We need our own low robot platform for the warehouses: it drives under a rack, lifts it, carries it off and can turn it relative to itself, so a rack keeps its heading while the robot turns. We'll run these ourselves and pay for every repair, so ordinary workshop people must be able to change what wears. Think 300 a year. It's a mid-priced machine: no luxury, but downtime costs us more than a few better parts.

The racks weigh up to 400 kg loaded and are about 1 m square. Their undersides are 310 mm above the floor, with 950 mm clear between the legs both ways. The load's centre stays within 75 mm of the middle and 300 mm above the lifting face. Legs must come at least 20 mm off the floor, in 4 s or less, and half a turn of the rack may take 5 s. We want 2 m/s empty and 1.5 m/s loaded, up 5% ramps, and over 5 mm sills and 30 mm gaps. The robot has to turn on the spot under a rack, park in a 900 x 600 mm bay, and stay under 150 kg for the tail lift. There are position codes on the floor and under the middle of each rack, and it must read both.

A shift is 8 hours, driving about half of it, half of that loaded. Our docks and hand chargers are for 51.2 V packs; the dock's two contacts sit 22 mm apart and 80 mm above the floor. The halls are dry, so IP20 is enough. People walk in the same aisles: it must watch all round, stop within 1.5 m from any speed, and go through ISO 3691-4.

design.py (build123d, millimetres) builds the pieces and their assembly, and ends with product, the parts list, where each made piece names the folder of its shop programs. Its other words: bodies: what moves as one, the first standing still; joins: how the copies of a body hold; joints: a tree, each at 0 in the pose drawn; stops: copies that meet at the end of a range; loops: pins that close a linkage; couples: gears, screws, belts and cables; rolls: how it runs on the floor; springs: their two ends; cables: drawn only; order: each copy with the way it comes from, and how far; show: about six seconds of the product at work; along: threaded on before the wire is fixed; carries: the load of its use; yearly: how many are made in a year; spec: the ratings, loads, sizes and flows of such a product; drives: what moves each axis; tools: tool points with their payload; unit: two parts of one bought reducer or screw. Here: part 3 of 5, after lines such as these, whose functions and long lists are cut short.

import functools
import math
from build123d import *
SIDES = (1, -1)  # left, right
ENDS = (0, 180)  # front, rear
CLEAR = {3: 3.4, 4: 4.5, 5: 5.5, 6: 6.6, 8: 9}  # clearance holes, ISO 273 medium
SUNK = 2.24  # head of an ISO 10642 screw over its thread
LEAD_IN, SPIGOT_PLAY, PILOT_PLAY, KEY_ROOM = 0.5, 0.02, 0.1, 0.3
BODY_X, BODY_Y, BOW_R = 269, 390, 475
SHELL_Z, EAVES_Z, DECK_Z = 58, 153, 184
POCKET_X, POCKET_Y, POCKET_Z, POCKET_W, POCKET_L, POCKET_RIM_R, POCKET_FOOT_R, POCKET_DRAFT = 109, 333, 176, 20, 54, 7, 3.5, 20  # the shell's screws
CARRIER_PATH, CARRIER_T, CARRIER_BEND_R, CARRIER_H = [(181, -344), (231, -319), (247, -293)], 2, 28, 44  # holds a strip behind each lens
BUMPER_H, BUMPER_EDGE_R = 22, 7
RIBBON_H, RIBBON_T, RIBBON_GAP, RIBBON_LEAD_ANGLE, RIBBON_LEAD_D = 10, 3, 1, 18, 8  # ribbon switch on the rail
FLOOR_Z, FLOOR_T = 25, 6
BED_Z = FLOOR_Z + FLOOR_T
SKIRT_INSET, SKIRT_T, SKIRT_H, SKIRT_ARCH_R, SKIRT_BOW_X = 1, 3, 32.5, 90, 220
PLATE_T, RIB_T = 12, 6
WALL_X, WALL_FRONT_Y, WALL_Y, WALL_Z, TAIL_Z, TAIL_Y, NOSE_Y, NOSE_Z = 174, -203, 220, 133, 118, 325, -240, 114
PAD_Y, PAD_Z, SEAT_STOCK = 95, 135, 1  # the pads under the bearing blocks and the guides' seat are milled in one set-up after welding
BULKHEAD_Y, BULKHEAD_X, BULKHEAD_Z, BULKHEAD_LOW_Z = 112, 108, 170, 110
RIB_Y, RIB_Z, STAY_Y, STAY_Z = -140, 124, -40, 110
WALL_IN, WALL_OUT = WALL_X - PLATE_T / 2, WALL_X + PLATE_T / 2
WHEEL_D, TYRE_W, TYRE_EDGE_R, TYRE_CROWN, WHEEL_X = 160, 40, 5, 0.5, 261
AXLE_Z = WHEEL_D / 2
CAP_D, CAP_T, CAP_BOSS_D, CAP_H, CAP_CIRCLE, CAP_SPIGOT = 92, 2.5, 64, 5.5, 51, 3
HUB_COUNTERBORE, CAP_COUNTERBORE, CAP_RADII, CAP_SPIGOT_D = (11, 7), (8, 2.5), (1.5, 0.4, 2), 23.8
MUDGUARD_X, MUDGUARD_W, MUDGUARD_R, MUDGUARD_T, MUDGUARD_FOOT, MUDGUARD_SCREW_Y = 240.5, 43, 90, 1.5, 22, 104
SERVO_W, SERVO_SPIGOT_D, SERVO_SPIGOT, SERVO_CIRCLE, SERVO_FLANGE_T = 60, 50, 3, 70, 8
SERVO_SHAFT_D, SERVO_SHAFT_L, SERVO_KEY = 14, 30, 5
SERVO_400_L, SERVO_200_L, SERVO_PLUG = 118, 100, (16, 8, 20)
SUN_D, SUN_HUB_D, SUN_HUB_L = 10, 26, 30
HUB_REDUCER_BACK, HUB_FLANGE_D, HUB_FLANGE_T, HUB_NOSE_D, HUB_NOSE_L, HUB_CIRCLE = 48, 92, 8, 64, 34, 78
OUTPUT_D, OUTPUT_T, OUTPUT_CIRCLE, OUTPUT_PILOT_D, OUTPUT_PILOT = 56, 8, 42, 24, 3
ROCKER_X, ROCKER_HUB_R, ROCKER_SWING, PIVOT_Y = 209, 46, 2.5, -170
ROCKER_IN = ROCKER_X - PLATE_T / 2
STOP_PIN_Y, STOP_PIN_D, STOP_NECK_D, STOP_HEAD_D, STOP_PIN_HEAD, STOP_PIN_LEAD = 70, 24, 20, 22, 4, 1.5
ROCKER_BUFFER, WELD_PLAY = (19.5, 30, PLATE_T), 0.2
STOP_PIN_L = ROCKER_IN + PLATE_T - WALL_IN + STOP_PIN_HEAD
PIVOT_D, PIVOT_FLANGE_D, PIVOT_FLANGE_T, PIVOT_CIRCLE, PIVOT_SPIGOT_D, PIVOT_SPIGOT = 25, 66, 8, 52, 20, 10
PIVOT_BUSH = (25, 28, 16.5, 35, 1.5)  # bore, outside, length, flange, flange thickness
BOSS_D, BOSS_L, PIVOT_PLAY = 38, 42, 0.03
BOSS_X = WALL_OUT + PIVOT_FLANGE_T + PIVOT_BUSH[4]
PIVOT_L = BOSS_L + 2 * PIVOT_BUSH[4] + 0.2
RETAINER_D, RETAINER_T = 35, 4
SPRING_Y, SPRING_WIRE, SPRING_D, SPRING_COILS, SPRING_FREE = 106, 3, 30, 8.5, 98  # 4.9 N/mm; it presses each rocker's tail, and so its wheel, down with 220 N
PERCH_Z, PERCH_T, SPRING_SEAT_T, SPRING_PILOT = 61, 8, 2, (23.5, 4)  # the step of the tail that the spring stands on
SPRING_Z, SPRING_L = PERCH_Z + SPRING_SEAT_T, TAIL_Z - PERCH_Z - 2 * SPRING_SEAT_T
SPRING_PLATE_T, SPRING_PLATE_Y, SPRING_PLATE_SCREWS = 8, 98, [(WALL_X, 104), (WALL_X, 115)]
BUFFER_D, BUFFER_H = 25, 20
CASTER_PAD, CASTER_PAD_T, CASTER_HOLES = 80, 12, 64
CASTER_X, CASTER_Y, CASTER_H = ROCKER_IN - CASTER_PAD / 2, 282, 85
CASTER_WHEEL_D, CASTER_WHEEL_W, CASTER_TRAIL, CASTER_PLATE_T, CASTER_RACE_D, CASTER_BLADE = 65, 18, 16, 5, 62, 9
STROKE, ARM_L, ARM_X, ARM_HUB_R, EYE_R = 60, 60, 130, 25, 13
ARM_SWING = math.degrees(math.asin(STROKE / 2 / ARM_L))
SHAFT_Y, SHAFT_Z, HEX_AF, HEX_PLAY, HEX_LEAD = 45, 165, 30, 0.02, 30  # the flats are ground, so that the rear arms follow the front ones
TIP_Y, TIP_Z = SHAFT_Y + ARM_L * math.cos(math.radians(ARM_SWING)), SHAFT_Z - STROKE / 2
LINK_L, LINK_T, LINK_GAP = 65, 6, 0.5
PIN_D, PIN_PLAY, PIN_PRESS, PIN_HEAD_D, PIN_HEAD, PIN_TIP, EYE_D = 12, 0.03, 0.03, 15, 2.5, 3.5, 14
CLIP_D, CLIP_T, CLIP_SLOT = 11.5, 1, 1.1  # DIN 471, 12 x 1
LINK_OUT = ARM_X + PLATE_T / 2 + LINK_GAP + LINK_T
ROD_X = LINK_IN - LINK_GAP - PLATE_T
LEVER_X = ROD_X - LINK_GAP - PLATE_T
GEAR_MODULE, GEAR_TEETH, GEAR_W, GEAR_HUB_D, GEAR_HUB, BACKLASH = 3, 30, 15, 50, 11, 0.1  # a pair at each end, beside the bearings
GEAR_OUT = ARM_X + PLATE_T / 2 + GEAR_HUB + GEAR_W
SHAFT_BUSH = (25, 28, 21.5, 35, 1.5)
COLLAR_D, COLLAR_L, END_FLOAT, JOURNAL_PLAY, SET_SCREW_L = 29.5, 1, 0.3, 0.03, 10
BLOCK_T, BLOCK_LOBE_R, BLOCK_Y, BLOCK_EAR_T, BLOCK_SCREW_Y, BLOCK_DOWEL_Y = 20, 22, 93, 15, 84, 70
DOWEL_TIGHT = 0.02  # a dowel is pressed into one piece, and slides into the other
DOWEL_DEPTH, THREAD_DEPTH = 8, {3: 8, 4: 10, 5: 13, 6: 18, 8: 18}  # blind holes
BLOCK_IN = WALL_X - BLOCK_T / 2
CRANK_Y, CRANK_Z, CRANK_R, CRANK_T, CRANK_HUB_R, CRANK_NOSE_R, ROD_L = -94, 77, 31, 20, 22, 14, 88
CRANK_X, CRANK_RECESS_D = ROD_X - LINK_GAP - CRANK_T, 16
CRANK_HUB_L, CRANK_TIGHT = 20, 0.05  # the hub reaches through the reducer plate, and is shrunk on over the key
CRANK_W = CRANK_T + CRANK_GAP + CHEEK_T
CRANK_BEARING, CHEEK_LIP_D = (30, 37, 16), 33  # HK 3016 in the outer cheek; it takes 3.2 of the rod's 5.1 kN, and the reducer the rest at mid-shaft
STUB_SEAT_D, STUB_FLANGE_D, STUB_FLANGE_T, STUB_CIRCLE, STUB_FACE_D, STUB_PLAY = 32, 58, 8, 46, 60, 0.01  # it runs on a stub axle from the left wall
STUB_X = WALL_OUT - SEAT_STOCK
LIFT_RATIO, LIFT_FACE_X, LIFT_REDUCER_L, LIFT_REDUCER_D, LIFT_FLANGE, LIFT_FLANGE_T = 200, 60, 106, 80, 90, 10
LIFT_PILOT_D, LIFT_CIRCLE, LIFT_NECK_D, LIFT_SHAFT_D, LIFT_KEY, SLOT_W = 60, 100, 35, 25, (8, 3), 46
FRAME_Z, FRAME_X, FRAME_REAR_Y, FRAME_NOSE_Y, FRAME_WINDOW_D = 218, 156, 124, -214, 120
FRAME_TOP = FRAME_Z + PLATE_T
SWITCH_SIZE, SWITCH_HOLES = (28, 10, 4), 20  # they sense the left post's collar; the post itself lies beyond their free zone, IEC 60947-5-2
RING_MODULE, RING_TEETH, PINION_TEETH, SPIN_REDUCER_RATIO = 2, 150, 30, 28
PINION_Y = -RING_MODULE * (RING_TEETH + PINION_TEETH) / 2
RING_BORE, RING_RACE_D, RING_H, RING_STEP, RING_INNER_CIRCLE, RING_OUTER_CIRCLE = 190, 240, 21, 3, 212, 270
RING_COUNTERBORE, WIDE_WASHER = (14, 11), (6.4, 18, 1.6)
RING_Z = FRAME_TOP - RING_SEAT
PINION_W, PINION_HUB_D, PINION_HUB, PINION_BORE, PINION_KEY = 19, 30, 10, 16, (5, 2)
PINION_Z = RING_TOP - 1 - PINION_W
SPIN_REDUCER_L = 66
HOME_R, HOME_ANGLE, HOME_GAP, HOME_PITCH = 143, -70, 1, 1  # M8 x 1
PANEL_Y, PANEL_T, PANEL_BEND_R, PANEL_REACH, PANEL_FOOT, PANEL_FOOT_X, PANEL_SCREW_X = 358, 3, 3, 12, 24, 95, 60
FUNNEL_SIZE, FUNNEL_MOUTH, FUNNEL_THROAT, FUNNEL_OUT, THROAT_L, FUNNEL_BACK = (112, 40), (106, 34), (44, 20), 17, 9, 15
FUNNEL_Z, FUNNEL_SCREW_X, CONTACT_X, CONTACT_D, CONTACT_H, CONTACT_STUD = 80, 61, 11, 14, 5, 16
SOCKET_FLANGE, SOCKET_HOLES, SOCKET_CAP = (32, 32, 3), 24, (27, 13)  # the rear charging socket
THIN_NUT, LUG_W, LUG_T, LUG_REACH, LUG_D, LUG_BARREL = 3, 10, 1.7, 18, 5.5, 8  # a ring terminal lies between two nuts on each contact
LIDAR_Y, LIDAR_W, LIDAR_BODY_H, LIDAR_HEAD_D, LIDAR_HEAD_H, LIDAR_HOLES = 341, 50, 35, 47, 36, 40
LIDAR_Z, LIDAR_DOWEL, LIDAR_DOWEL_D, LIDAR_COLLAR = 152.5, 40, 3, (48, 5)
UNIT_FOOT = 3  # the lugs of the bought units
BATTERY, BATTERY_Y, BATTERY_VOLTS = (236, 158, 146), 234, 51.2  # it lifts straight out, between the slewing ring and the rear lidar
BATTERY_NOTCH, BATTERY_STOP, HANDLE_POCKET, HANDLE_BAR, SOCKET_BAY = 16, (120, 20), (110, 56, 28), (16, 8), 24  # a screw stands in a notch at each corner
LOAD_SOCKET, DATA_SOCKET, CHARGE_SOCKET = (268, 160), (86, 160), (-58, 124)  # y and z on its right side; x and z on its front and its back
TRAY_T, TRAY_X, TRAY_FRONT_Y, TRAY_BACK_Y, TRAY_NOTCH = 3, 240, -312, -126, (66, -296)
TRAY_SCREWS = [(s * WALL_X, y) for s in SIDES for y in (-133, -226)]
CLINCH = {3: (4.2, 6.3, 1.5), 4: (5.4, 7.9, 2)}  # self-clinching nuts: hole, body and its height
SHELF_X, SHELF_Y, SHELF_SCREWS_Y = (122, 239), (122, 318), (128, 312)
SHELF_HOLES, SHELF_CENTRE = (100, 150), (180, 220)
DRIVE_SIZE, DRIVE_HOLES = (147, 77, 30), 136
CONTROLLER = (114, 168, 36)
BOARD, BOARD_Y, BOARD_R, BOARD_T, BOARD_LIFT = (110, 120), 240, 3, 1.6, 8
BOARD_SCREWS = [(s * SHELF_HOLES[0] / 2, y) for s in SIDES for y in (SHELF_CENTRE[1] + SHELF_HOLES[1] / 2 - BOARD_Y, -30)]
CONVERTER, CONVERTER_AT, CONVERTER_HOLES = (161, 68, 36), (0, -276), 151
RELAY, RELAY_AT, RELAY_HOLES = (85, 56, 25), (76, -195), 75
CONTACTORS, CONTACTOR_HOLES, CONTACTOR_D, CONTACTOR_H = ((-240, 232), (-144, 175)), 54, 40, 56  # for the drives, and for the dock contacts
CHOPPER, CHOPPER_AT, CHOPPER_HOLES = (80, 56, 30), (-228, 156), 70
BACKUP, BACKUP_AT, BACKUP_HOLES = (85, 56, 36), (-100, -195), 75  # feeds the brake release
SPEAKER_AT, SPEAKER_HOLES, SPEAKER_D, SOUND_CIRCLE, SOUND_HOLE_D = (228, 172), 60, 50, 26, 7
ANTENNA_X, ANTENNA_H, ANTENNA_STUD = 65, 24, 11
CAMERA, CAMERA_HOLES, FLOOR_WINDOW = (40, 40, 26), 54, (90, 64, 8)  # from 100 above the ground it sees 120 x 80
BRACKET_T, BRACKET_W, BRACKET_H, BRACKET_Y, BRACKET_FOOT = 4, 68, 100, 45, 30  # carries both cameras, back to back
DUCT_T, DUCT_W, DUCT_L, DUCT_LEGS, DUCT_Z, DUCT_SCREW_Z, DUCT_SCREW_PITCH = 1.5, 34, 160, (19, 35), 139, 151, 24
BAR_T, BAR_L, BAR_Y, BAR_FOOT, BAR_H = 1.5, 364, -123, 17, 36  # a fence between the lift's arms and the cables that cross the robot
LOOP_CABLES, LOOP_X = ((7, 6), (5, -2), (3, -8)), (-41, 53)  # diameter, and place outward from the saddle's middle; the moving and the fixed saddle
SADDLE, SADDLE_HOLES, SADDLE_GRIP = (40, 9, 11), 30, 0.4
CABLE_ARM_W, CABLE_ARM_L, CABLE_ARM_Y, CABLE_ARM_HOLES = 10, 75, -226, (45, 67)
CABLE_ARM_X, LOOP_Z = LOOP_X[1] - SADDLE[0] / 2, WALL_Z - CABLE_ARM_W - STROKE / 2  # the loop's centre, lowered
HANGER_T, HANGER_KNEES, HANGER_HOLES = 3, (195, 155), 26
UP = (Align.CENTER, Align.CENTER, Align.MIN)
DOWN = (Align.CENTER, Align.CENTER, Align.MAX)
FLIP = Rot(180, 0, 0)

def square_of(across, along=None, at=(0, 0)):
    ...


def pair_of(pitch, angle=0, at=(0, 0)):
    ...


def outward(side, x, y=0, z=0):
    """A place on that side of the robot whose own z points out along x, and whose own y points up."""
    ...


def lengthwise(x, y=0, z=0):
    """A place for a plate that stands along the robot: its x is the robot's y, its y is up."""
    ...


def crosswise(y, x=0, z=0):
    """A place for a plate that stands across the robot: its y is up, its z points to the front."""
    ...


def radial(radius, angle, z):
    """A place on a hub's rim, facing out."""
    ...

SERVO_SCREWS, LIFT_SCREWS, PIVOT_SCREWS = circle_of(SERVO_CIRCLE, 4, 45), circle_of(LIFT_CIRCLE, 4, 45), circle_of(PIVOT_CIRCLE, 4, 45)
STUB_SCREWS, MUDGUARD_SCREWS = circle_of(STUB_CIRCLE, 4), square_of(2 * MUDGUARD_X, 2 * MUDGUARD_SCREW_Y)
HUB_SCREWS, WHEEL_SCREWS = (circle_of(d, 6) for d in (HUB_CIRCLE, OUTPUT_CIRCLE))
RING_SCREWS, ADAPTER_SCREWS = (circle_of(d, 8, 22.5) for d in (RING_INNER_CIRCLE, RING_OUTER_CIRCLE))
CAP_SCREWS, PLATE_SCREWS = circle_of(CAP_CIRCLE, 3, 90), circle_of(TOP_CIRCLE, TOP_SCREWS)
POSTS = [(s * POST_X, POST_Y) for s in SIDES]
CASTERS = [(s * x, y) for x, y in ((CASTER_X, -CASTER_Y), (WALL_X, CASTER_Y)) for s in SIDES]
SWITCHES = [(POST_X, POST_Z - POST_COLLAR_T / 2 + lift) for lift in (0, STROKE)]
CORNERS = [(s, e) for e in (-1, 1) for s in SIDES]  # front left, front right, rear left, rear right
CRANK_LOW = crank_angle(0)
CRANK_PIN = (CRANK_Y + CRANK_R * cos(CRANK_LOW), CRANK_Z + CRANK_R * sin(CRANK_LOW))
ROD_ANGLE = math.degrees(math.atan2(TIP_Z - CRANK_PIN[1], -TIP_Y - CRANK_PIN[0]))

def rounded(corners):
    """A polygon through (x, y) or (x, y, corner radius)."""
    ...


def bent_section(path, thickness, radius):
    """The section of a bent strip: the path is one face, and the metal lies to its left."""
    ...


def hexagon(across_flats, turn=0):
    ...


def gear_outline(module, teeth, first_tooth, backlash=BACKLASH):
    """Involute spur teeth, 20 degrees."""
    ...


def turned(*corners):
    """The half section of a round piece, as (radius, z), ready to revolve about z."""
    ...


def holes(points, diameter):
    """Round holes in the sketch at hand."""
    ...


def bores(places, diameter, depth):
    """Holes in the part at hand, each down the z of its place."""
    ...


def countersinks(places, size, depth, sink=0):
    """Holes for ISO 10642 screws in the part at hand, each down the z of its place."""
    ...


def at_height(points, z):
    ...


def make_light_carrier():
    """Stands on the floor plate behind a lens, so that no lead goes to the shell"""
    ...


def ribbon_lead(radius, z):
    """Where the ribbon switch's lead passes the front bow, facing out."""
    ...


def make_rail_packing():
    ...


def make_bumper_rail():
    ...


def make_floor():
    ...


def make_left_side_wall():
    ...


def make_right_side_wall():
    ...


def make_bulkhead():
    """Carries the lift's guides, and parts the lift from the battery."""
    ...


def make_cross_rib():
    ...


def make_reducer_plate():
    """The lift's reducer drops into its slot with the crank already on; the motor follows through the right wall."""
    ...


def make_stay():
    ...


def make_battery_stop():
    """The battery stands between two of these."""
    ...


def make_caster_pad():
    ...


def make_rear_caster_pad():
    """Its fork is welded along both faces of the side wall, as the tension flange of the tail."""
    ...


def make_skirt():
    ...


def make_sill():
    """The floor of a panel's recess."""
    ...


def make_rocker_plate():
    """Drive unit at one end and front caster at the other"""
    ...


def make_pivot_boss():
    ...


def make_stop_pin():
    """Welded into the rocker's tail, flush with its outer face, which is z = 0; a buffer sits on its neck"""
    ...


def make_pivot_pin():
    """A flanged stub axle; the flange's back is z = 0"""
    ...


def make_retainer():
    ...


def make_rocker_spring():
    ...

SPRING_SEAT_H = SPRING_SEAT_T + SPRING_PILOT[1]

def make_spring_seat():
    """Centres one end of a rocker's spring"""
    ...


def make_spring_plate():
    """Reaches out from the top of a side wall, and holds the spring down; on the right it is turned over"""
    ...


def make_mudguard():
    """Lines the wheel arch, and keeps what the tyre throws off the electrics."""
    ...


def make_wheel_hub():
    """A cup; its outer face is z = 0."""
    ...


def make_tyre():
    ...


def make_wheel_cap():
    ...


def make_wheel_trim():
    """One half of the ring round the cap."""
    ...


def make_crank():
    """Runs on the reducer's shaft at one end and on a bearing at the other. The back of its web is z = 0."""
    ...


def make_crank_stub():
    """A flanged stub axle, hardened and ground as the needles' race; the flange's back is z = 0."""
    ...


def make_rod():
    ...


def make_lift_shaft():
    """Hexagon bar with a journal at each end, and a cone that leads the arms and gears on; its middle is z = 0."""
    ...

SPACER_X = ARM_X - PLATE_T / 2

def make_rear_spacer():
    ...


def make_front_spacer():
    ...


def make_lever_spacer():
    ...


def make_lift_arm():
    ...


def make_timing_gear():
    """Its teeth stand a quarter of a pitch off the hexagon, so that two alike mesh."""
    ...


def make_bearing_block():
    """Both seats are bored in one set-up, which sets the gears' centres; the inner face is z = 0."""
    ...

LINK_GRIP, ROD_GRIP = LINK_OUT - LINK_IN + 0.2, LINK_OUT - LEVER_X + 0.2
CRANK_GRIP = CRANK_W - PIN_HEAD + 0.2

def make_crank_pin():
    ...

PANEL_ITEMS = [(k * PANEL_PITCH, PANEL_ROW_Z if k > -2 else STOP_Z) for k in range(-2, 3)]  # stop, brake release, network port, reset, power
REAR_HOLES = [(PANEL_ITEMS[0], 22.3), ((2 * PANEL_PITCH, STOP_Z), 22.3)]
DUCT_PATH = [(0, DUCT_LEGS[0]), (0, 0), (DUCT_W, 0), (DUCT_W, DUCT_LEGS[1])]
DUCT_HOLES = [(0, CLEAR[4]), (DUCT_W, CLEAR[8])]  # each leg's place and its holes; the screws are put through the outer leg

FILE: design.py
def make_cable_duct():
    """Carries the harness over a rocker, and keeps it off the tyre."""
    with BuildPart() as duct:
        extrude(Plane.XZ * bent_section(DUCT_PATH, DUCT_T, DUCT_T), DUCT_L / 2, both=True)
        for x, diameter in DUCT_HOLES:
            bores([lengthwise(x + DUCT_T, s * DUCT_SCREW_PITCH / 2, DUCT_SCREW_Z - DUCT_Z) for s in SIDES], diameter, 2 * DUCT_T)
    return duct.part


HANGER_SCREWS = pair_of(HANGER_HOLES, 0, (0, FRAME_Z + PLATE_T / 2))
HANGER_SADDLE_AT = (LOOP_X[0], LOOP_Z + CABLE_ARM_W / 2)


def make_cable_hanger():
    """Hangs from the lift frame's nose, and carries the moving end of the cables' loop."""
    half, (upper, lower), x, toe = SADDLE[0] / 2, HANGER_KNEES, LOOP_X[0], LOOP_Z + CABLE_ARM_W
    with BuildPart() as hanger:
        with BuildSketch():
            add(rounded([
                (half, FRAME_TOP, 2), (half, upper, 10), (x + half, lower, 10), (x + half, LOOP_Z, 2),
                (x - half, LOOP_Z, 2), (x - half, toe, 4), (x, toe + half, 10), (x, lower + half, 10), (-half, upper, 10), (-half, FRAME_TOP, 2),
            ]))
            holes(pair_of(SADDLE_HOLES, 0, HANGER_SADDLE_AT), 3)
        extrude(amount=HANGER_T)
        countersinks(at_height(HANGER_SCREWS, HANGER_T), 3, HANGER_T)
    return hanger.part


ARM_TOP_HOLES = [Pos(0, CABLE_ARM_W / 2, along) * Rot(-90, 0, 0) for along in CABLE_ARM_HOLES]
ARM_FACE_HOLES = [Pos(-CABLE_ARM_W / 2, 0, SADDLE[0] / 2 + x) * Rot(0, -90, 0) for x, _ in pair_of(SADDLE_HOLES)]


def make_cable_arm():
    """Reaches out from under the drive tray, and carries the fixed end of the cables' loop."""
    with BuildPart() as arm:
        Box(CABLE_ARM_W, CABLE_ARM_W, CABLE_ARM_L, align=UP)
        bores(ARM_TOP_HOLES, 4, CABLE_ARM_W)
        bores(ARM_FACE_HOLES, 3, CABLE_ARM_W)
    return arm.part


def make_cable_saddle():
    """Its grooves are a little shallower than the cables, so that it grips their sheaths."""
    with BuildPart() as saddle:
        with BuildSketch():
            RectangleRounded(*SADDLE[:2], 2)
            holes(pair_of(SADDLE_HOLES), CLEAR[3])
        extrude(amount=SADDLE[2])
        with BuildSketch(Plane.XZ):
            for d, x in LOOP_CABLES:
                with Locations((x, 0)):
                    SlotOverall(2 * (d - SADDLE_GRIP), d, rotation=90)
        extrude(amount=SADDLE[1], both=True, mode=Mode.SUBTRACT)
    return saddle.part


def make_power_board():
    with BuildPart() as board:
        with BuildSketch():
            RectangleRounded(*BOARD, BOARD_R)
            holes(BOARD_SCREWS, 3.2)
        extrude(amount=BOARD_T)
    return board.part


# ---------------------------------------------------------------- bought units, to their catalogue sizes

RUN = 0.05  # a side, between the fixed and the turning part of a unit
CAP_HEADS = {3: (5.5, 2.5), 4: (7, 3), 5: (8.5, 4), 6: (10, 5), 8: (13, 6)}  # ISO 4762: head, key
BUTTON_HEADS = {3: (5.7, 1.65, 2), 4: (7.6, 2.2, 2.5), 5: (9.5, 2.75, 3)}  # ISO 7380: head, height, key


def shank(d, length):
    return (d / 2, 0.12 * d - length), (0.38 * d, -length), (0, -length)


@functools.cache
def cap_screw(d, length):
    head, key = CAP_HEADS[d]
    with BuildPart() as screw:
        revolve(turned((0, d), (0.45 * head, d), (head / 2, 0.9 * d), (head / 2, 0), (d / 2, 0), *shank(d, length)), Axis.Z)
        extrude(Pos(0, 0, d) * hexagon(key), -0.55 * d, mode=Mode.SUBTRACT)
    return screw.part


@functools.cache
def button_screw(d, length):
    head, height, key = BUTTON_HEADS[d]
    with BuildPart() as screw:
        revolve(turned((0, height), (head / 2, height, 0.85 * height), (head / 2, 0), (d / 2, 0), *shank(d, length)), Axis.Z)
        extrude(Pos(0, 0, height) * hexagon(key), -0.6 * height, mode=Mode.SUBTRACT)
    return screw.part

@functools.cache
def sunk_screw(d, length):
    with BuildPart() as screw:
        revolve(turned((0, 0), (SUNK * d / 2, 0), (d / 2, (1 - SUNK) * d / 2), *shank(d, length)), Axis.Z)
        extrude(hexagon(BUTTON_HEADS[d][2] if d in BUTTON_HEADS else d / 2 + 1), -0.4 * d, mode=Mode.SUBTRACT)
    return screw.part


@functools.cache
def set_screw(d, length):
    with BuildPart() as screw:
        revolve(turned((0, 0), (d / 2, 0), *shank(d, length)), Axis.Z)
        extrude(hexagon(d / 2), -0.6 * d, mode=Mode.SUBTRACT)
    return screw.part


@functools.cache
def ring(bore, outside, length):
    with BuildPart() as part:
        revolve(turned((bore / 2, 0), (outside / 2, 0), (outside / 2, length), (bore / 2, length)), Axis.Z)
    return part.part


@functools.cache
def nut(d, across_flats, height):
    with BuildPart() as part:
        extrude(hexagon(across_flats), height)
        bores([(0, 0, height)], d, height)
    return part.part


@functools.cache
def lock_nut(d, across_flats, hexagon_h, height):
    with BuildPart() as part:
        extrude(hexagon(across_flats), hexagon_h)
        Cylinder(0.45 * across_flats, height, align=UP)
        bores([(0, 0, height)], d, height)
    return part.part


@functools.cache
def dowel(d, length):
    with BuildPart() as pin:
        Cylinder(d / 2, length, align=UP)
        chamfer(pin.edges().filter_by(GeomType.CIRCLE), 0.1 * d)
    return pin.part


@functools.cache
def standoff(d, across_flats, length, stud):
    with BuildPart() as part:
        extrude(hexagon(across_flats), length)
        Cylinder(d / 2, stud, align=DOWN)
        bores([(0, 0, length)], d, min(length - 1, 2 * d + 1))
    return part.part


def make_clinch_stud():
    with BuildPart() as stud:
        revolve(turned((0, 0), (2, 0), (2, 11.5), (1.55, 12), (0, 12)), Axis.Z)
    return stud.part


@functools.cache
def clinch_nut(d):
    hole, body, height = CLINCH[d]
    with BuildPart() as part:
        revolve(turned((d / 2, -0.9), (hole / 2, -0.9), (hole / 2, 0), (body / 2, 0), (body / 2, height), (d / 2, height)), Axis.Z)
    return part.part


def make_grommet():
    """Its flange lies on z = 0."""
    with BuildPart() as grommet:
        revolve(turned((2, -SKIRT_T), (RIBBON_LEAD_D / 2, -SKIRT_T), (RIBBON_LEAD_D / 2, 0), (5.5, 0), (5.5, 1.5, 0.6), (2, 1.5, 0.6)), Axis.Z)
    return grommet.part


def make_ring_terminal():
    """Its palm lies on z = 0, and the wire leaves along x."""
    barrel = Plane.YZ.offset(LUG_REACH - LUG_BARREL) * Pos(0, LUG_D / 2)
    with BuildPart() as lug:
        with BuildSketch():
            Circle(LUG_W / 2)
            Rectangle(LUG_W / 2 + 0.1, LUG_W, align=(Align.MIN, Align.CENTER))
            holes([(0, 0)], 6.4)
        extrude(amount=LUG_T)
        with BuildSketch(Plane.YZ.offset(LUG_W / 2) * Pos(0, LUG_T / 2)):
            RectangleRounded(LUG_W, LUG_T, 0.2 * LUG_T)
        with BuildSketch(barrel):
            RectangleRounded(LUG_D, LUG_D, LUG_D / 2 - 0.02)
        loft()
        with BuildSketch(barrel):
            Circle(LUG_D / 2)
            Circle(1.9, mode=Mode.SUBTRACT)
        extrude(amount=LUG_BARREL)
        bores([(LUG_REACH - LUG_BARREL + 1.3, 0, LUG_D)], 1.6, LUG_D / 2)
    return lug.part


def make_circlip():
    with BuildPart() as clip:
        with BuildSketch():
            with Locations((0, 0.35)):
                Circle(CLIP_D / 2 + 1.45)
            with Locations((0, -7)):
                RectangleRounded(10, 4, 1)
            holes([(0, 0)], CLIP_D)
            holes(pair_of(6.7, 0, (0, -7)), 1.7)
            Rectangle(3.3, CLIP_D, align=(Align.CENTER, Align.MAX), mode=Mode.SUBTRACT)
        extrude(amount=CLIP_T)
    return clip.part


def flanged_bush(bore, outside, length, flange, t):
    with BuildPart() as bush:
        revolve(turned((bore / 2, t), (flange / 2, t), (flange / 2, 0), (outside / 2, 0), (outside / 2, t - length), (bore / 2, t - length)), Axis.Z)
    return bush.part


def make_buffer():
    with BuildPart() as buffer:
        Cylinder(BUFFER_D / 2, BUFFER_H, align=UP)
        Cylinder(3, FLOOR_T, align=DOWN)
    return buffer.part


def servo_case(length):
    """Stator, brake and encoder in their case; the flange's face is z = 0, the plugs point to +y."""
    corners = SERVO_SCREWS
    with BuildPart() as case:
        with BuildSketch():
            RectangleRounded(SERVO_W, SERVO_W, 5)
            holes(corners, CLEAR[5])
        extrude(amount=-SERVO_FLANGE_T)
        with BuildSketch(Plane.XY.offset(-SERVO_FLANGE_T)):
            Rectangle(SERVO_W, SERVO_W)
            with Locations(*square_of(SERVO_W)):
                RectangleRounded(21, 21, 5, mode=Mode.SUBTRACT)  # ways for the screws' driver
        extrude(amount=SERVO_FLANGE_T - length)
        Cylinder(SERVO_SPIGOT_D / 2 - 0.01, SERVO_SPIGOT, align=UP)
        with Locations((0, SERVO_W / 2, -length + 12), (0, SERVO_W / 2, -length + 52)):
            Box(*SERVO_PLUG, align=(Align.CENTER, Align.MIN, Align.CENTER))  # encoder plug; power and brake plug
        bores([(0, 0, SERVO_SPIGOT)], SERVO_SHAFT_D + 2 * RUN, SERVO_SPIGOT + 8)
        revolve(turned((0, -8), (15 + RUN, -8), (15 + RUN, 50 - length), (0, 50 - length)), Axis.Z, mode=Mode.SUBTRACT)
    return case.part


def servo_rotor(length):
    with BuildPart() as rotor:
        r = SERVO_SHAFT_D / 2
        revolve(turned(
            (0, SERVO_SHAFT_L), (r - LEAD_IN, SERVO_SHAFT_L), (r, SERVO_SHAFT_L - LEAD_IN), (r, -8 - RUN), (15, -8 - RUN), (15, 50 + RUN - length),
            (0, 50 + RUN - length),
        ), Axis.Z)
        with Locations((0, 0, 8)):
            Box(r + 2, SERVO_KEY, 20, align=(Align.MIN, Align.CENTER, Align.MIN))
    return rotor.part


def reducer_input(reach):
    """Keyed hub and sun shaft; the motor's flange is z = 0."""
    start = SERVO_SPIGOT + 1
    with BuildPart() as sun:
        revolve(turned(
            (0, start), (SUN_HUB_D / 2, start), (SUN_HUB_D / 2, start + SUN_HUB_L), (SUN_D / 2, start + SUN_HUB_L), (SUN_D / 2, reach), (0, reach),
        ), Axis.Z)
        with BuildSketch(Plane.XY.offset(start)):
            Circle(SERVO_SHAFT_D / 2)
            Rectangle(SERVO_SHAFT_D / 2 + 2.3, SERVO_KEY, align=(Align.MIN, Align.CENTER))
        extrude(amount=SERVO_SHAFT_L + 1 - start, mode=Mode.SUBTRACT)
    return sun.part


def reducer_room(reach, carrier_d, carrier_end, shaft_d, end):
    """What a reducer's case leaves free for the motor's spigot, the sun and the planet carrier; the motor's flange is z = 0."""
    start, hub_end = SERVO_SPIGOT + 1 - RUN, SERVO_SPIGOT + 1 + SUN_HUB_L + RUN
    with BuildPart() as room:
        revolve(turned(
            (0, 0), (SERVO_SPIGOT_D / 2, 0), (SERVO_SPIGOT_D / 2, SERVO_SPIGOT + 0.3), (SUN_HUB_D / 2 - 2, SERVO_SPIGOT + 0.3),
            (SUN_HUB_D / 2 - 2, start), (SUN_HUB_D / 2 + RUN, start),
            (SUN_HUB_D / 2 + RUN, hub_end), (SUN_D / 2 + RUN, hub_end), (SUN_D / 2 + RUN, reach + 0.5), (carrier_d / 2 + RUN, reach + 0.5),
            (carrier_d / 2 + RUN, carrier_end + RUN),
            (shaft_d / 2 + RUN, carrier_end + RUN), (shaft_d / 2 + RUN, end), (0, end),
        ), Axis.Z)
        with Locations(*SERVO_SCREWS):
            Cylinder(2.5, 10, align=UP)
    return room.part


HUB_SUN, LIFT_SUN, SPIN_SUN = 42, 60, 42  # how far each reducer's sun shaft reaches from the motor's flange
HUB_END = HUB_REDUCER_BACK + HUB_NOSE_L
LIFT_SHOULDER = LIFT_REDUCER_L + CRANK_X - CRANK_HUB_L - LIFT_FACE_X
SPIN_SHOULDER = SPIN_REDUCER_L + PINION_Z - PINION_HUB - FRAME_Z


def make_hub_reducer():
    with BuildPart() as case:
        with BuildSketch():
            RectangleRounded(SERVO_W, SERVO_W, 5)
        extrude(amount=12)
        flange = HUB_REDUCER_BACK - HUB_FLANGE_T
        revolve(turned(
            (0, 12), (SERVO_W / 2 - 0.5, 12), (SERVO_W / 2 - 0.5, flange), (HUB_FLANGE_D / 2, flange), (HUB_FLANGE_D / 2, HUB_REDUCER_BACK),
            (HUB_NOSE_D / 2 - 0.02, HUB_REDUCER_BACK),
            (HUB_NOSE_D / 2 - 0.02, HUB_END - 1), (HUB_NOSE_D / 2 - 1, HUB_END), (0, HUB_END),
        ), Axis.Z)
        add(reducer_room(HUB_SUN, 52, HUB_END - 4, 44, HUB_END), mode=Mode.SUBTRACT)
        bores(at_height(HUB_SCREWS, HUB_REDUCER_BACK), 6, HUB_FLANGE_T)
    return case.part


def make_hub_output():
    """Planet carrier and wheel flange, on two taper roller bearings."""
    face, start = HUB_END + OUTPUT_T, HUB_SUN + 0.5 + RUN
    with BuildPart() as output:
        revolve(turned(
            (0, start), (26, start), (26, HUB_END - 4), (22, HUB_END - 4), (22, HUB_END + 0.5), (OUTPUT_D / 2, HUB_END + 0.5), (OUTPUT_D / 2, face),
            (OUTPUT_PILOT_D / 2 - 0.01, face), (OUTPUT_PILOT_D / 2 - 0.01, face + OUTPUT_PILOT), (0, face + OUTPUT_PILOT),
        ), Axis.Z)
        bores(at_height(WHEEL_SCREWS, face), 6, OUTPUT_T - 0.5)
    return output.part


def make_lift_reducer():
    with BuildPart() as case:
        Cylinder(LIFT_REDUCER_D / 2, LIFT_REDUCER_L, align=UP)
        with BuildSketch(Plane.XY.offset(LIFT_REDUCER_L)):
            RectangleRounded(LIFT_FLANGE, LIFT_FLANGE, 8)
            holes(LIFT_SCREWS, 6)
        extrude(amount=-LIFT_FLANGE_T)
        with Locations((0, 0, LIFT_REDUCER_L)):
            Cylinder((LIFT_PILOT_D - SPIGOT_PLAY) / 2, 3, align=UP)
        add(reducer_room(LIFT_SUN, 62, LIFT_REDUCER_L - 6, LIFT_NECK_D, LIFT_REDUCER_L + 3), mode=Mode.SUBTRACT)
    return case.part


def keyed_output(start, carrier_d, carrier_end, neck_d, shoulder, shaft_d, length, key):
    """Planet carrier and output shaft with its parallel key."""
    with BuildPart() as output:
        revolve(turned(
            (0, start), (carrier_d / 2, start), (carrier_d / 2, carrier_end), (neck_d / 2, carrier_end), (neck_d / 2, shoulder), (shaft_d / 2 - 0.005, shoulder),
            (shaft_d / 2 - 0.005, shoulder + length - LEAD_IN), (shaft_d / 2 - LEAD_IN, shoulder + length), (0, shoulder + length),
        ), Axis.Z)
        with Locations((0, 0, shoulder + 1)):
            Box(shaft_d / 2 + key[1], key[0], length - 2, align=(Align.MIN, Align.CENTER, Align.MIN))
    return output.part


def make_lift_output():
    return keyed_output(LIFT_SUN + 0.5 + RUN, 62, LIFT_REDUCER_L - 6, LIFT_NECK_D, LIFT_SHOULDER, LIFT_SHAFT_D, CRANK_HUB_L + CRANK_T - 0.5, LIFT_KEY)


def make_spin_reducer():
    with BuildPart() as case:
        with BuildSketch():
            RectangleRounded(SERVO_W, SERVO_W, 5)
        extrude(amount=SPIN_REDUCER_L)
        with Locations((0, 0, SPIN_REDUCER_L)):
            Cylinder(SERVO_SPIGOT_D / 2 - 0.02, 3, align=UP)
        add(reducer_room(SPIN_SUN, 44, SPIN_REDUCER_L - 4, 22, SPIN_REDUCER_L + 3), mode=Mode.SUBTRACT)
        bores(at_height(SERVO_SCREWS, SPIN_REDUCER_L), 5, 12)
    return case.part


SPIN_SHAFT_L = PINION_HUB + PINION_W - 0.5


def make_spin_output():
    with BuildPart() as output:
        add(keyed_output(SPIN_SUN + 0.5 + RUN, 44, SPIN_REDUCER_L - 4, 22, SPIN_SHOULDER, PINION_BORE, SPIN_SHAFT_L, PINION_KEY))
        bores([(0, 0, SPIN_SHOULDER + SPIN_SHAFT_L)], 6, 14)
    return output.part


def raceway(radius, shift):
    """The four-point track between the slewing ring's halves, as one ridge."""
    middle = (RING_STEP + RING_H) / 2
    return (radius, middle - 4 - shift), (radius + 4 + shift, middle), (radius, middle + 4 + shift)


def make_ring_inner():
    r = RING_RACE_D / 2 - RUN
    with BuildPart() as inner:
        revolve(turned((RING_BORE / 2, 0), (r, 0), *raceway(r, 0), (r, RING_H), (RING_BORE / 2, RING_H)), Axis.Z)
        with Locations(*at_height(RING_SCREWS, RING_H)):
            CounterBoreHole(CLEAR[8] / 2, RING_COUNTERBORE[0] / 2, RING_COUNTERBORE[1], RING_H)
    return inner.part


def make_ring_outer():
    r, top = RING_RACE_D / 2, RING_STEP + RING_H
    with BuildPart() as outer:
        extrude(Pos(0, 0, RING_STEP) * gear_outline(RING_MODULE, RING_TEETH, 180 / RING_TEETH - 90), RING_H)
        revolve(turned((0, 0), (r, 0), *raceway(r, 0.02), (r, top), (0, top)), Axis.Z, mode=Mode.SUBTRACT)
        bores(at_height(ADAPTER_SCREWS, top), 8, 16)
        bores([Rot(0, 0, HOME_ANGLE) * Pos(HOME_R - 2, 0, RING_STEP) * FLIP], 10, 4)  # the home mark
    return outer.part


def make_caster_plate():
    """Its top is z = 0."""
    with BuildPart() as plate:
        with BuildSketch():
            RectangleRounded(CASTER_PAD - 1, CASTER_PAD - 1, 7)
            holes(square_of(CASTER_HOLES), CLEAR[8])
        extrude(amount=-CASTER_PLATE_T)
        revolve(turned((0, -CASTER_PLATE_T), (20, -CASTER_PLATE_T), (20, -9), (24, -9), (24, -13), (0, -13)), Axis.Z)
    return plate.part


def make_caster_fork():
    top, axle = -CASTER_PLATE_T - RUN, CASTER_WHEEL_D / 2 - CASTER_H
    with BuildPart() as fork:
        revolve(turned(
            (0, -13 - RUN), (24 + RUN, -13 - RUN), (24 + RUN, RUN - 9), (20 + RUN, RUN - 9), (20 + RUN, top), (CASTER_RACE_D / 2, top),
            (CASTER_RACE_D / 2, -17, 2), (0, -17),
        ), Axis.Z)
        with BuildSketch(Plane.YZ):
            add(rounded([(-24, -17), (26, -17), (CASTER_TRAIL + 12, axle - 13, 11), (CASTER_TRAIL - 10, axle - 13, 11)]))
            holes([(CASTER_TRAIL, axle)], 12 + 2 * RUN)
        extrude(amount=CASTER_BLADE / 2, both=True)
    return fork.part


def make_caster_wheels():
    inner = CASTER_BLADE / 2 + 0.3
    outer, r = inner + CASTER_WHEEL_W, CASTER_WHEEL_D / 2
    with BuildPart() as wheels:
        revolve(turned((0, 0), (6, 0), (6, inner), (r, inner, 2), (r, outer, 2), (r - 10, outer), (r - 11, outer - 2), (0, outer - 2)), Axis.Z)
        mirror(about=Plane.XY)
    return wheels.part


def boxed_unit(size, holes_at, hole, ear):
    """A case on a base plate that stands out at both ends for its screws."""
    with BuildPart() as unit:
        with BuildSketch():
            RectangleRounded(size[0], size[1], 3)
            holes(holes_at, hole)
        extrude(amount=UNIT_FOOT)
        with BuildSketch():
            RectangleRounded(size[0] - 2 * ear[0], size[1] - 2 * ear[1], 2)
        extrude(amount=size[2])
    return unit.part


def make_servo_drive():
    length, width, height = DRIVE_SIZE
    with BuildPart() as drive:
        add(boxed_unit((length, width, height - 5), pair_of(DRIVE_HOLES), CLEAR[4], (11, 0)))
        with Locations((0, 0, height - 5)):
            with GridLocations(0, 10, 1, 7):
                Box(length - 40, 3, 5, align=UP)  # fins
        with Locations(*at_height(square_of(length - 22, 44), 14)):
            Box(10, 26, 12)  # motor, encoder and bus plugs inboard, supply and bus plugs outboard
    return drive.part


def make_controller():
    with BuildPart() as controller:
        add(boxed_unit(CONTROLLER, square_of(*SHELF_HOLES), CLEAR[3], (0, 15)))
        with Locations(*at_height(pair_of(CONTROLLER[1] - 30, 90), 22)):
            with GridLocations(19, 0, 4, 1):
                Box(15, 8, 13)  # network, bus and input plugs
    return controller.part


def make_converter():
    return boxed_unit(CONVERTER, pair_of(CONVERTER_HOLES), CLEAR[4], (11, 0))


def make_safety_relay():
    return boxed_unit(RELAY, pair_of(RELAY_HOLES), CLEAR[4], (11, 0))


def make_brake_chopper():
    return boxed_unit(CHOPPER, pair_of(CHOPPER_HOLES), CLEAR[4], (11, 0))


def make_backup_pack():
    return boxed_unit(BACKUP, pair_of(BACKUP_HOLES), CLEAR[4], (11, 0))


def round_unit(diameter, height, pitch):
    with BuildPart() as unit:
        with BuildSketch():
            SlotCenterToCenter(pitch, 14, rotation=90)
            holes(pair_of(pitch, 90), CLEAR[4])
        extrude(amount=UNIT_FOOT)
        Cylinder(diameter / 2, height, align=UP)
    return unit.part


def make_contactor():
    with BuildPart() as contactor:
        add(round_unit(CONTACTOR_D, CONTACTOR_H - 8, CONTACTOR_HOLES))
        with Locations(*pair_of(20, 90)):
            Cylinder(4, CONTACTOR_H, align=UP)
    return contactor.part


def make_speaker():
    with BuildPart() as speaker:
        add(round_unit(SPEAKER_D, 24, SPEAKER_HOLES))
        Cone(SPEAKER_D / 2 - 4, 7, 8, align=UP, mode=Mode.SUBTRACT)
    return speaker.part


def make_antenna():
    with BuildPart() as antenna:
        revolve(turned((0, -ANTENNA_STUD), (2.5, -ANTENNA_STUD), (2.5, 0), (5.5, 0), (4.5, ANTENNA_H, 3), (0, ANTENNA_H)), Axis.Z)
    return antenna.part


def make_battery():
    """A lug in each corner, a sunk handle, and its power sockets in two bays."""
    length, width, height = BATTERY
    corners = square_of(length - BATTERY_NOTCH, width - BATTERY_NOTCH)
    load = Vector(SOCKET_BAY - length / 2, LOAD_SOCKET[0] - BATTERY_Y, LOAD_SOCKET[1] - BED_Z)
    charge = Vector(CHARGE_SOCKET[0], width / 2 - SOCKET_BAY, CHARGE_SOCKET[1] - BED_Z)
    with BuildPart() as battery:
        Box(*BATTERY, align=UP)
        fillet(battery.edges().filter_by(Axis.Z) + battery.faces().sort_by(Axis.Z)[-1].edges(), 4)
        with Locations(*at_height(corners, UNIT_FOOT)):
            Box(BATTERY_NOTCH, BATTERY_NOTCH, height, align=UP, mode=Mode.SUBTRACT)
        bores(at_height(corners, UNIT_FOOT), CLEAR[5], UNIT_FOOT)
        with Locations((0, 0, height)):
            Box(*HANDLE_POCKET, align=DOWN, mode=Mode.SUBTRACT)
            Box(HANDLE_POCKET[0], *HANDLE_BAR, align=DOWN)
        with Locations(load - Vector(0, 0, 14)):
            Box(SOCKET_BAY, 46, height, align=(Align.MAX, Align.CENTER, Align.MIN), mode=Mode.SUBTRACT)
        with Locations(charge - Vector(0, 0, 14)):
            Box(60, SOCKET_BAY, height, align=(Align.CENTER, Align.MIN, Align.MIN), mode=Mode.SUBTRACT)
        with Locations(load):
            Box(16, 36, 16)
        with Locations(charge):
            Box(50, 16, 20)
        with Locations((DATA_SOCKET[0], -width / 2, DATA_SOCKET[1] - BED_Z)):
            Box(16, 8, 12)
    return battery.part


def make_camera():
    """Code reader with its light; the back is z = 0."""
    with BuildPart() as camera:
        with BuildSketch():
            SlotCenterToCenter(CAMERA_HOLES, 12, rotation=90)
            holes(pair_of(CAMERA_HOLES, 90), CLEAR[4])
        extrude(amount=UNIT_FOOT)
        with BuildSketch():
            RectangleRounded(*CAMERA[:2], 4)
        extrude(amount=CAMERA[2])
        Cylinder(10, CAMERA[2] + 6, align=UP)
    return camera.part


def make_lidar_base():
    seat = LIDAR_DOWEL_D + DOWEL_TIGHT
    with BuildPart() as base:
        with BuildSketch():
            RectangleRounded(LIDAR_W, LIDAR_W, 4)
        extrude(amount=LIDAR_BODY_H - 1)
        bores([Pos(x, y) * FLIP for x, y in square_of(LIDAR_HOLES)], 4, 8)
        with BuildSketch():  # a hole and a slot take the dowels
            with Locations((LIDAR_DOWEL / 2, 0)):
                Circle(seat / 2)
            with Locations((-LIDAR_DOWEL / 2, 0)):
                SlotOverall(seat + 1, seat)
        extrude(amount=5, mode=Mode.SUBTRACT)
    return base.part


def make_lidar_head():
    r, cap = LIDAR_HEAD_D / 2, LIDAR_HEAD_H - 7
    with BuildPart() as head:
        with BuildSketch():
            RectangleRounded(LIDAR_W, LIDAR_W, 4)
        extrude(amount=2)
        revolve(turned((0, 0), (r, 0), (r - 2, cap), (r - 1, cap), (r - 1, LIDAR_HEAD_H + 1, 1.5), (0, LIDAR_HEAD_H + 1)), Axis.Z)
        Cylinder(LIDAR_COLLAR[0] / 2, LIDAR_COLLAR[1], align=UP)
        bores(at_height(square_of(LIDAR_HOLES + 1), 2), 5.5, 1)
        with BuildSketch(Plane.XY.offset(1)):
            with Locations(*square_of(LIDAR_HOLES + 1)):
                Circle(2.2)
                add(hexagon(1.5), mode=Mode.SUBTRACT)
        extrude(amount=1)  # the heads of its own four screws
        with Locations((0, r - 4.5, LIDAR_HEAD_H)):
            Box(11, 5, 2, align=UP)  # a tab on the cap marks its back
    return head.part


def make_limit_switch():
    with BuildPart() as switch:
        with BuildSketch():
            RectangleRounded(*SWITCH_SIZE[:2], 1)
            holes(pair_of(SWITCH_HOLES), CLEAR[3])
        extrude(amount=UNIT_FOOT)
        Box(12, *SWITCH_SIZE[1:], align=UP)
    return switch.part


def make_home_switch():
    """M8 barrel with its lock nut; its face is z = 0."""
    with BuildPart() as switch:
        Cylinder(4, 30, align=DOWN)
        extrude(Pos(0, 0, FRAME_Z - RING_Z - RING_STEP + HOME_GAP) * hexagon(13), -4)
    return switch.part


def make_stop_body():
    with BuildPart() as body:
        revolve(turned((0, -42), (10.5, -42), (10.5, -13), (11, -13), (11, 0), (20, 0), (20, 1.5), (0, 1.5)), Axis.Z)
    return body.part


def make_stop_head():
    with BuildPart() as head:
        revolve(turned((0, 1.5), (12, 1.5), (12, 11), (14.5, 11, 1), (14.5, 22, 2.5), (0, 23)), Axis.Z)
    return head.part


def make_brake_release():
    """A latching button under a flat rubber cap."""
    with BuildPart() as switch:
        revolve(turned((0, -36), (10, -36), (10, -12), (11, -12), (11, 0), (14.5, 0), (14.5, 5, 1.5), (0, 5)), Axis.Z)
    return switch.part


def make_rear_charging_port():
    cap, top = SOCKET_CAP[0] / 2, SOCKET_CAP[1]
    with BuildPart() as port:
        revolve(turned((0, -26), (11, -26), (11, top - 6), (cap, top - 6), (cap, top, 1.5), (0, top)), Axis.Z)
        with BuildSketch():
            RectangleRounded(*SOCKET_FLANGE)
            holes(square_of(SOCKET_HOLES), CLEAR[3])
        extrude(amount=UNIT_FOOT)
    return port.part


def make_network_port():
    with BuildPart() as port:
        revolve(turned((0, -30), (10, -30), (10, -12), (11, -12), (11, 5), (12, 5), (12, 10, 1), (0, 10)), Axis.Z)
        extrude(hexagon(27), 5)
        with Locations((0, 0, 10)):
            Box(12, 10, 9, align=DOWN, mode=Mode.SUBTRACT)
    return port.part


def make_push_button():
    with BuildPart() as button:
        revolve(turned((0, -32), (8.5, -32), (8.5, -14), (9.5, -14), (9.5, 0), (11, 0), (11, 6), (9.5, 8), (9, 8), (9, 5), (0, 5)), Axis.Z)
    return button.part


def make_button_face():
    with BuildPart() as face:
        revolve(turned((0, 5), (8.9, 5), (8.9, 8), (6, 8), (6, 7.5), (5.5, 7.5), (5.5, 8), (0, 8)), Axis.Z)
    return face.part


# ---------------------------------------------------------------- where the pieces sit

HALVES = [Rot(0, 0, turn) for turn in ENDS]
PIVOTS = [outward(s, WALL_OUT, PIVOT_Y, AXLE_Z) for s in SIDES]
BOSSES = [outward(s, BOSS_X, PIVOT_Y, AXLE_Z) for s in SIDES]
HUB_X = ROCKER_IN - HUB_REDUCER_BACK
HUBS = [outward(s, HUB_X, 0, AXLE_Z) for s in SIDES]
WHEELS = [outward(s, WHEEL_X, 0, AXLE_Z) for s in SIDES]
CASTER_TOPS = [Pos(x, y, CASTER_H) for x, y in CASTERS]
LIFT_X = LIFT_FACE_X - LIFT_REDUCER_L
LIFT_UNIT = lengthwise(LIFT_X, CRANK_Y, CRANK_Z)
CRANK = lengthwise(CRANK_X, CRANK_Y, CRANK_Z) * Rot(0, 0, CRANK_LOW)
ROD = lengthwise(ROD_X, *CRANK_PIN) * Rot(0, 0, ROD_ANGLE)
ARMS = [
    lengthwise(x, e * SHAFT_Y, SHAFT_Z) * Rot(0, 0, 90 - e * (90 + ARM_SWING)) for x, e in [*((s * ARM_X - PLATE_T / 2, e) for s, e in CORNERS), (LEVER_X, -1)]
]
GEARS = [outward(s, GEAR_OUT, e * SHAFT_Y, SHAFT_Z) * Rot(0, 180, 0) for s, e in CORNERS]
SET_SCREWS = [gear * radial((HEX_AF - HEX_PLAY) / 2 + SET_SCREW_L, 90, GEAR_W + GEAR_HUB / 2) for gear in GEARS]
STOP_PINS = [outward(s, ROCKER_IN + PLATE_T, STOP_PIN_Y, AXLE_Z) * FLIP for s in SIDES]
LUGS = [lengthwise(s * ARM_X - PLATE_T / 2, e * TIP_Y, TIP_Z + LINK_L) for s, e in CORNERS]
FRAME_PINS = [outward(s, LINK_OUT, e * TIP_Y, TIP_Z + LINK_L) for s, e in CORNERS]
LINK_PINS = [outward(s, LINK_OUT, e * TIP_Y, TIP_Z) for s, e in CORNERS[1:]]
ROD_PIN = lengthwise(LEVER_X, -TIP_Y, TIP_Z) * FLIP
CRANK_PIN_SEAT = CRANK * Pos(CRANK_R, 0, PIN_HEAD) * FLIP
PINS = [*((pin, LINK_GRIP) for pin in LINK_PINS), (ROD_PIN, ROD_GRIP), (CRANK_PIN_SEAT, CRANK_GRIP)]
SPIN_UNIT = Pos(0, PINION_Y, FRAME_Z - SPIN_REDUCER_L) * Rot(0, 0, 180)
SERVOS = [*HUBS, LIFT_UNIT * Rot(0, 0, 90)]
FRONT, REAR = (half * crosswise(-PANEL_Y) for half in HALVES)
STOPS = [panel * Pos(*PANEL_ITEMS[0]) for panel in (FRONT, REAR)]
BRAKE_RELEASE, REAR_CHARGING_PORT = FRONT * Pos(*PANEL_ITEMS[1]), REAR * Pos(*REAR_HOLES[1][0])
NETWORK_PORT, RESET_BUTTON, POWER_BUTTON = (FRONT * Pos(*at) for at in PANEL_ITEMS[2:])
FUNNEL = REAR * Pos(0, FUNNEL_Z)
CONTACTS = [FUNNEL * Pos(x, y, -THROAT_L) for x, y in pair_of(2 * CONTACT_X)]
CONTACT_NUTS = [contact * Pos(0, 0, THROAT_L - FUNNEL_BACK) * FLIP for contact in CONTACTS]
LIDARS = [half * Pos(0, -LIDAR_Y, LIDAR_Z) for half in HALVES]
TRAY_TOP, SHELF_TOP = WALL_Z + TRAY_T, TAIL_Z + TRAY_T
CONTROLLER_AT, BOARD_AT = Pos(*SHELF_CENTRE, SHELF_TOP), Pos(-SHELF_CENTRE[0], BOARD_Y, SHELF_TOP)
TRAY_SCREW_SEATS = [
    *((x, y, TRAY_TOP + BAR_T * (y > BAR_Y - BAR_FOOT)) for x, y in TRAY_SCREWS), *((s * WALL_X, y, SHELF_TOP) for s in SIDES for y in SHELF_SCREWS_Y),
]
SHELF_SEATS = ((CONTROLLER_AT, square_of(*SHELF_HOLES), UNIT_FOOT), (BOARD_AT, BOARD_SCREWS, BOARD_LIFT + BOARD_T))
CAMERAS = [Pos(0, 0, BED_Z + BRACKET_H) * FLIP, Pos(0, 0, BED_Z + BRACKET_H + BRACKET_T) * Rot(0, 0, 90)]  # looking down, and up
LIMIT_SWITCHES = [crosswise(BULKHEAD_Y, x, z) for x, z in SWITCHES]
ANTENNAS = [Pos(x, y, LIDAR_Z) for x, y in pair_of(2 * ANTENNA_X, 0, (0, POCKET_Y))]
DUCTS = [half * Pos(BLOCK_IN + BLOCK_T, 0, DUCT_Z) for half in HALVES]
GROMMETS = [half * ribbon_lead(BOW_R - SKIRT_INSET - SKIRT_T - 0.04, SHELL_Z - BUMPER_H / 2) * FLIP for half in HALVES]
BUMPERS = [half * Pos(0, 0, SHELL_Z - BUMPER_H) for half in HALVES]
STUB = lengthwise(STUB_X, CRANK_Y, CRANK_Z)
SPRINGS = [(s * ROCKER_X, SPRING_Y) for s in SIDES]

SPRING_SEATS = [Pos(x, y, z) * turn for z, turn in ((PERCH_Z, Location()), (TAIL_Z, FLIP)) for x, y in SPRINGS]  # on the rockers, under the plates
SADDLE_Y = (FRAME_NOSE_Y - HANGER_T, CABLE_ARM_Y - CABLE_ARM_W / 2)
SADDLES = [crosswise(SADDLE_Y[0], *HANGER_SADDLE_AT) * Rot(0, 0, 180), crosswise(SADDLE_Y[1], LOOP_X[1], WALL_Z - CABLE_ARM_W / 2)]


def left_and_right(z, height):
    """A flat piece on the left, and the same turned over on the right."""
    return [Pos(0, 0, z), Pos(0, 0, z + height) * Rot(0, 180, 0)]


def pattern(places, points, z=0, turn=Location()):
    """Those points at that height, on each of the places."""
    return [place * Pos(x, y, z) * turn for place in places for x, y in points]


def on_plan(points, z, turn=Location()):
    return pattern([Location()], points, z, turn)


if __name__ == "__main__":
    assembly = Compound(children=[
        Pos(0, 0, FLOOR_Z) * make_floor(),  # Floor-1
        lengthwise(WALL_IN) * make_left_side_wall(),  # Left side wall-1
        lengthwise(-WALL_OUT) * make_right_side_wall(),  # Right side wall-1
        crosswise(BULKHEAD_Y + PLATE_T) * make_bulkhead(),  # Bulkhead-1
        crosswise(RIB_Y) * make_cross_rib(),  # Cross rib-1
        lengthwise(LIFT_FACE_X) * make_reducer_plate(),  # Reducer plate-1
        crosswise(STAY_Y) * make_stay(),  # Stay-1
        *[crosswise(BATTERY_Y + e * (BATTERY[1] + 1 + RIB_T) / 2 + RIB_T / 2, 0, BED_Z) * make_battery_stop() for e in (-1, 1)],  # Battery stop
        *[place * make_caster_pad() for place in CASTER_TOPS[:2]],  # Caster pad
        *[place * make_rear_caster_pad() for place in CASTER_TOPS[2:]],  # Rear caster pad
        *[half * place * make_light_carrier() for half in HALVES for place in left_and_right(BED_Z, CARRIER_H)],  # Light carrier
        *[half * Pos(0, 0, FLOOR_Z) * make_skirt() for half in HALVES],  # Skirt
        *[half * Pos(0, 0, FLOOR_Z + SKIRT_H - SKIRT_T) * make_sill() for half in HALVES],  # Sill
        *[place * make_rail_packing() for place in BUMPERS],  # Rail packing
        *[place * make_bumper_rail() for place in BUMPERS],  # Bumper rail
        *[place * make_buffer() for place in on_plan(POSTS, BED_Z)],  # Buffer

        *[place * make_pivot_pin() for place in PIVOTS],  # Pivot pin
        *[place * cap_screw(6, 20) for place in pattern(PIVOTS, PIVOT_SCREWS, PIVOT_FLANGE_T)],  # Pivot screw
        *[lengthwise(s * ROCKER_X - PLATE_T / 2) * make_rocker_plate() for s in SIDES],  # Rocker plate
        *[place * make_pivot_boss() for place in BOSSES],  # Pivot boss
        *[place * make_stop_pin() for place in STOP_PINS],  # Stop pin
        *[place * Pos(0, 0, STOP_PIN_L - STOP_PIN_HEAD - PLATE_T) * ring(*ROCKER_BUFFER) for place in STOP_PINS],  # Rocker buffer
        *[place * end * flanged_bush(*PIVOT_BUSH) for place in BOSSES for end in (FLIP, Pos(0, 0, BOSS_L))],  # Pivot bush
        *[place * Pos(0, 0, PIVOT_FLANGE_T + PIVOT_L) * make_retainer() for place in PIVOTS],  # Retainer
        *[place * Pos(0, 0, PIVOT_FLANGE_T + PIVOT_L + RETAINER_T) * cap_screw(8, 16) for place in PIVOTS],  # Retainer screw
        *[place * make_rocker_spring() for place in on_plan(SPRINGS, SPRING_Z)],  # Rocker spring
        *[place * make_spring_seat() for place in SPRING_SEATS],  # Spring seat
        *[place * Pos(0, 0, SPRING_SEAT_H) * sunk_screw(5, 12) for place in SPRING_SEATS],  # Spring seat screw
        *[place * make_spring_plate() for place in left_and_right(TAIL_Z, SPRING_PLATE_T)],  # Spring plate
        *[Pos(s * x, y, TAIL_Z + SPRING_PLATE_T) * cap_screw(5, 16) for s in SIDES for x, y in SPRING_PLATE_SCREWS],  # Spring plate screw
        *[place * make_caster_plate() for place in CASTER_TOPS],  # Caster plate
        *[place * make_caster_fork() for place in CASTER_TOPS],  # Caster fork
        *[lengthwise(x, y + CASTER_TRAIL, CASTER_WHEEL_D / 2) * make_caster_wheels() for x, y in CASTERS],  # Caster wheels
        *[place * cap_screw(8, 16) for place in pattern(CASTER_TOPS, square_of(CASTER_HOLES), -CASTER_PLATE_T, FLIP)],  # Caster screw

        *[place * servo_case(SERVO_400_L) for place in SERVOS],  # Servo motor
        *[place * servo_rotor(SERVO_400_L) for place in SERVOS],  # Servo rotor
        *[place * cap_screw(5, 16) for place in pattern([*SERVOS, SPIN_UNIT], SERVO_SCREWS, -SERVO_FLANGE_T, FLIP)],  # Motor screw
        *[place * make_hub_reducer() for place in HUBS],  # Hub reducer
        *[place * reducer_input(HUB_SUN) for place in HUBS],  # Hub sun
        *[place * make_hub_output() for place in HUBS],  # Hub output
        *[place * cap_screw(6, 20) for place in pattern(HUBS, HUB_SCREWS, HUB_REDUCER_BACK + PLATE_T)],  # Hub screw
        *[place * make_wheel_hub() for place in WHEELS],  # Wheel hub
        *[place * make_tyre() for place in WHEELS],  # Tyre
        *[place * cap_screw(6, 16) for place in pattern(WHEELS, WHEEL_SCREWS, -HUB_COUNTERBORE[1])],  # Wheel screw
        *[place * make_wheel_cap() for place in WHEELS],  # Wheel cap
        *[place * button_screw(4, 10) for place in pattern(WHEELS, CAP_SCREWS, CAP_H - CAP_COUNTERBORE[1])],  # Wheel cap screw
        *[place * half * make_wheel_trim() for place in WHEELS for half in HALVES],  # Wheel trim
        *[Pos(s * MUDGUARD_X, 0, 0) * make_mudguard() for s in SIDES],  # Mudguard
        *[place * button_screw(4, 8) for place in on_plan(MUDGUARD_SCREWS, BED_Z + MUDGUARD_T)],  # Mudguard screw

        LIFT_UNIT * make_lift_reducer(),  # Lift reducer-1
        SERVOS[2] * reducer_input(LIFT_SUN),  # Lift sun-1
        LIFT_UNIT * Rot(0, 0, CRANK_LOW) * make_lift_output(),  # Lift output-1
        *[place * cap_screw(6, 20) for place in pattern([LIFT_UNIT], LIFT_SCREWS, LIFT_REDUCER_L + PLATE_T)],  # Lift reducer screw
        CRANK * make_crank(),  # Crank-1
        CRANK_PIN_SEAT * make_crank_pin(),  # Crank pin-1
        CRANK * Pos(0, 0, CRANK_W - CRANK_BEARING[2]) * ring(*CRANK_BEARING),  # Crank bearing-1
        STUB * make_crank_stub(),  # Crank stub-1
        *[place * cap_screw(6, 20) for place in pattern([STUB], STUB_SCREWS, STUB_FLANGE_T)],  # Stub screw
        ROD * make_rod(),  # Connecting rod-1
        *[lengthwise(0, e * SHAFT_Y, SHAFT_Z) * make_lift_shaft() for e in (-1, 1)],  # Lift shaft
        lengthwise(-SPACER_X, -SHAFT_Y, SHAFT_Z) * make_front_spacer(),  # Front spacer-1
        lengthwise(LEVER_X + PLATE_T, -SHAFT_Y, SHAFT_Z) * make_lever_spacer(),  # Lever spacer-1
        lengthwise(-SPACER_X, SHAFT_Y, SHAFT_Z) * make_rear_spacer(),  # Rear spacer-1
        *[place * make_timing_gear() for place in GEARS],  # Timing gear
        *[place * make_lift_arm() for place in ARMS],  # Lift arm
        *[place * set_screw(5, SET_SCREW_L) for place in SET_SCREWS],  # Set screw
        *[place * ring(PIN_D + 0.02, EYE_D, PLATE_T) for place in (*(arm * Pos(ARM_L, 0) for arm in ARMS), *LUGS, ROD, ROD * Pos(ROD_L, 0))],  # Eye bush
        *[outward(s, BLOCK_IN, e * SHAFT_Y, SHAFT_Z) * FLIP * flanged_bush(*SHAFT_BUSH) for s, e in CORNERS],  # Shaft bush
        *[outward(s, BLOCK_IN, 0, SHAFT_Z) * make_bearing_block() for s in SIDES],  # Bearing block
        *[place * dowel(6, 16) for place in on_plan(square_of(2 * WALL_X, 2 * BLOCK_DOWEL_Y), PAD_Z - DOWEL_DEPTH)],  # Block dowel
        *[place * cap_screw(6, 25) for place in on_plan(square_of(2 * WALL_X, 2 * BLOCK_SCREW_Y), PAD_Z + BLOCK_EAR_T)],  # Block screw
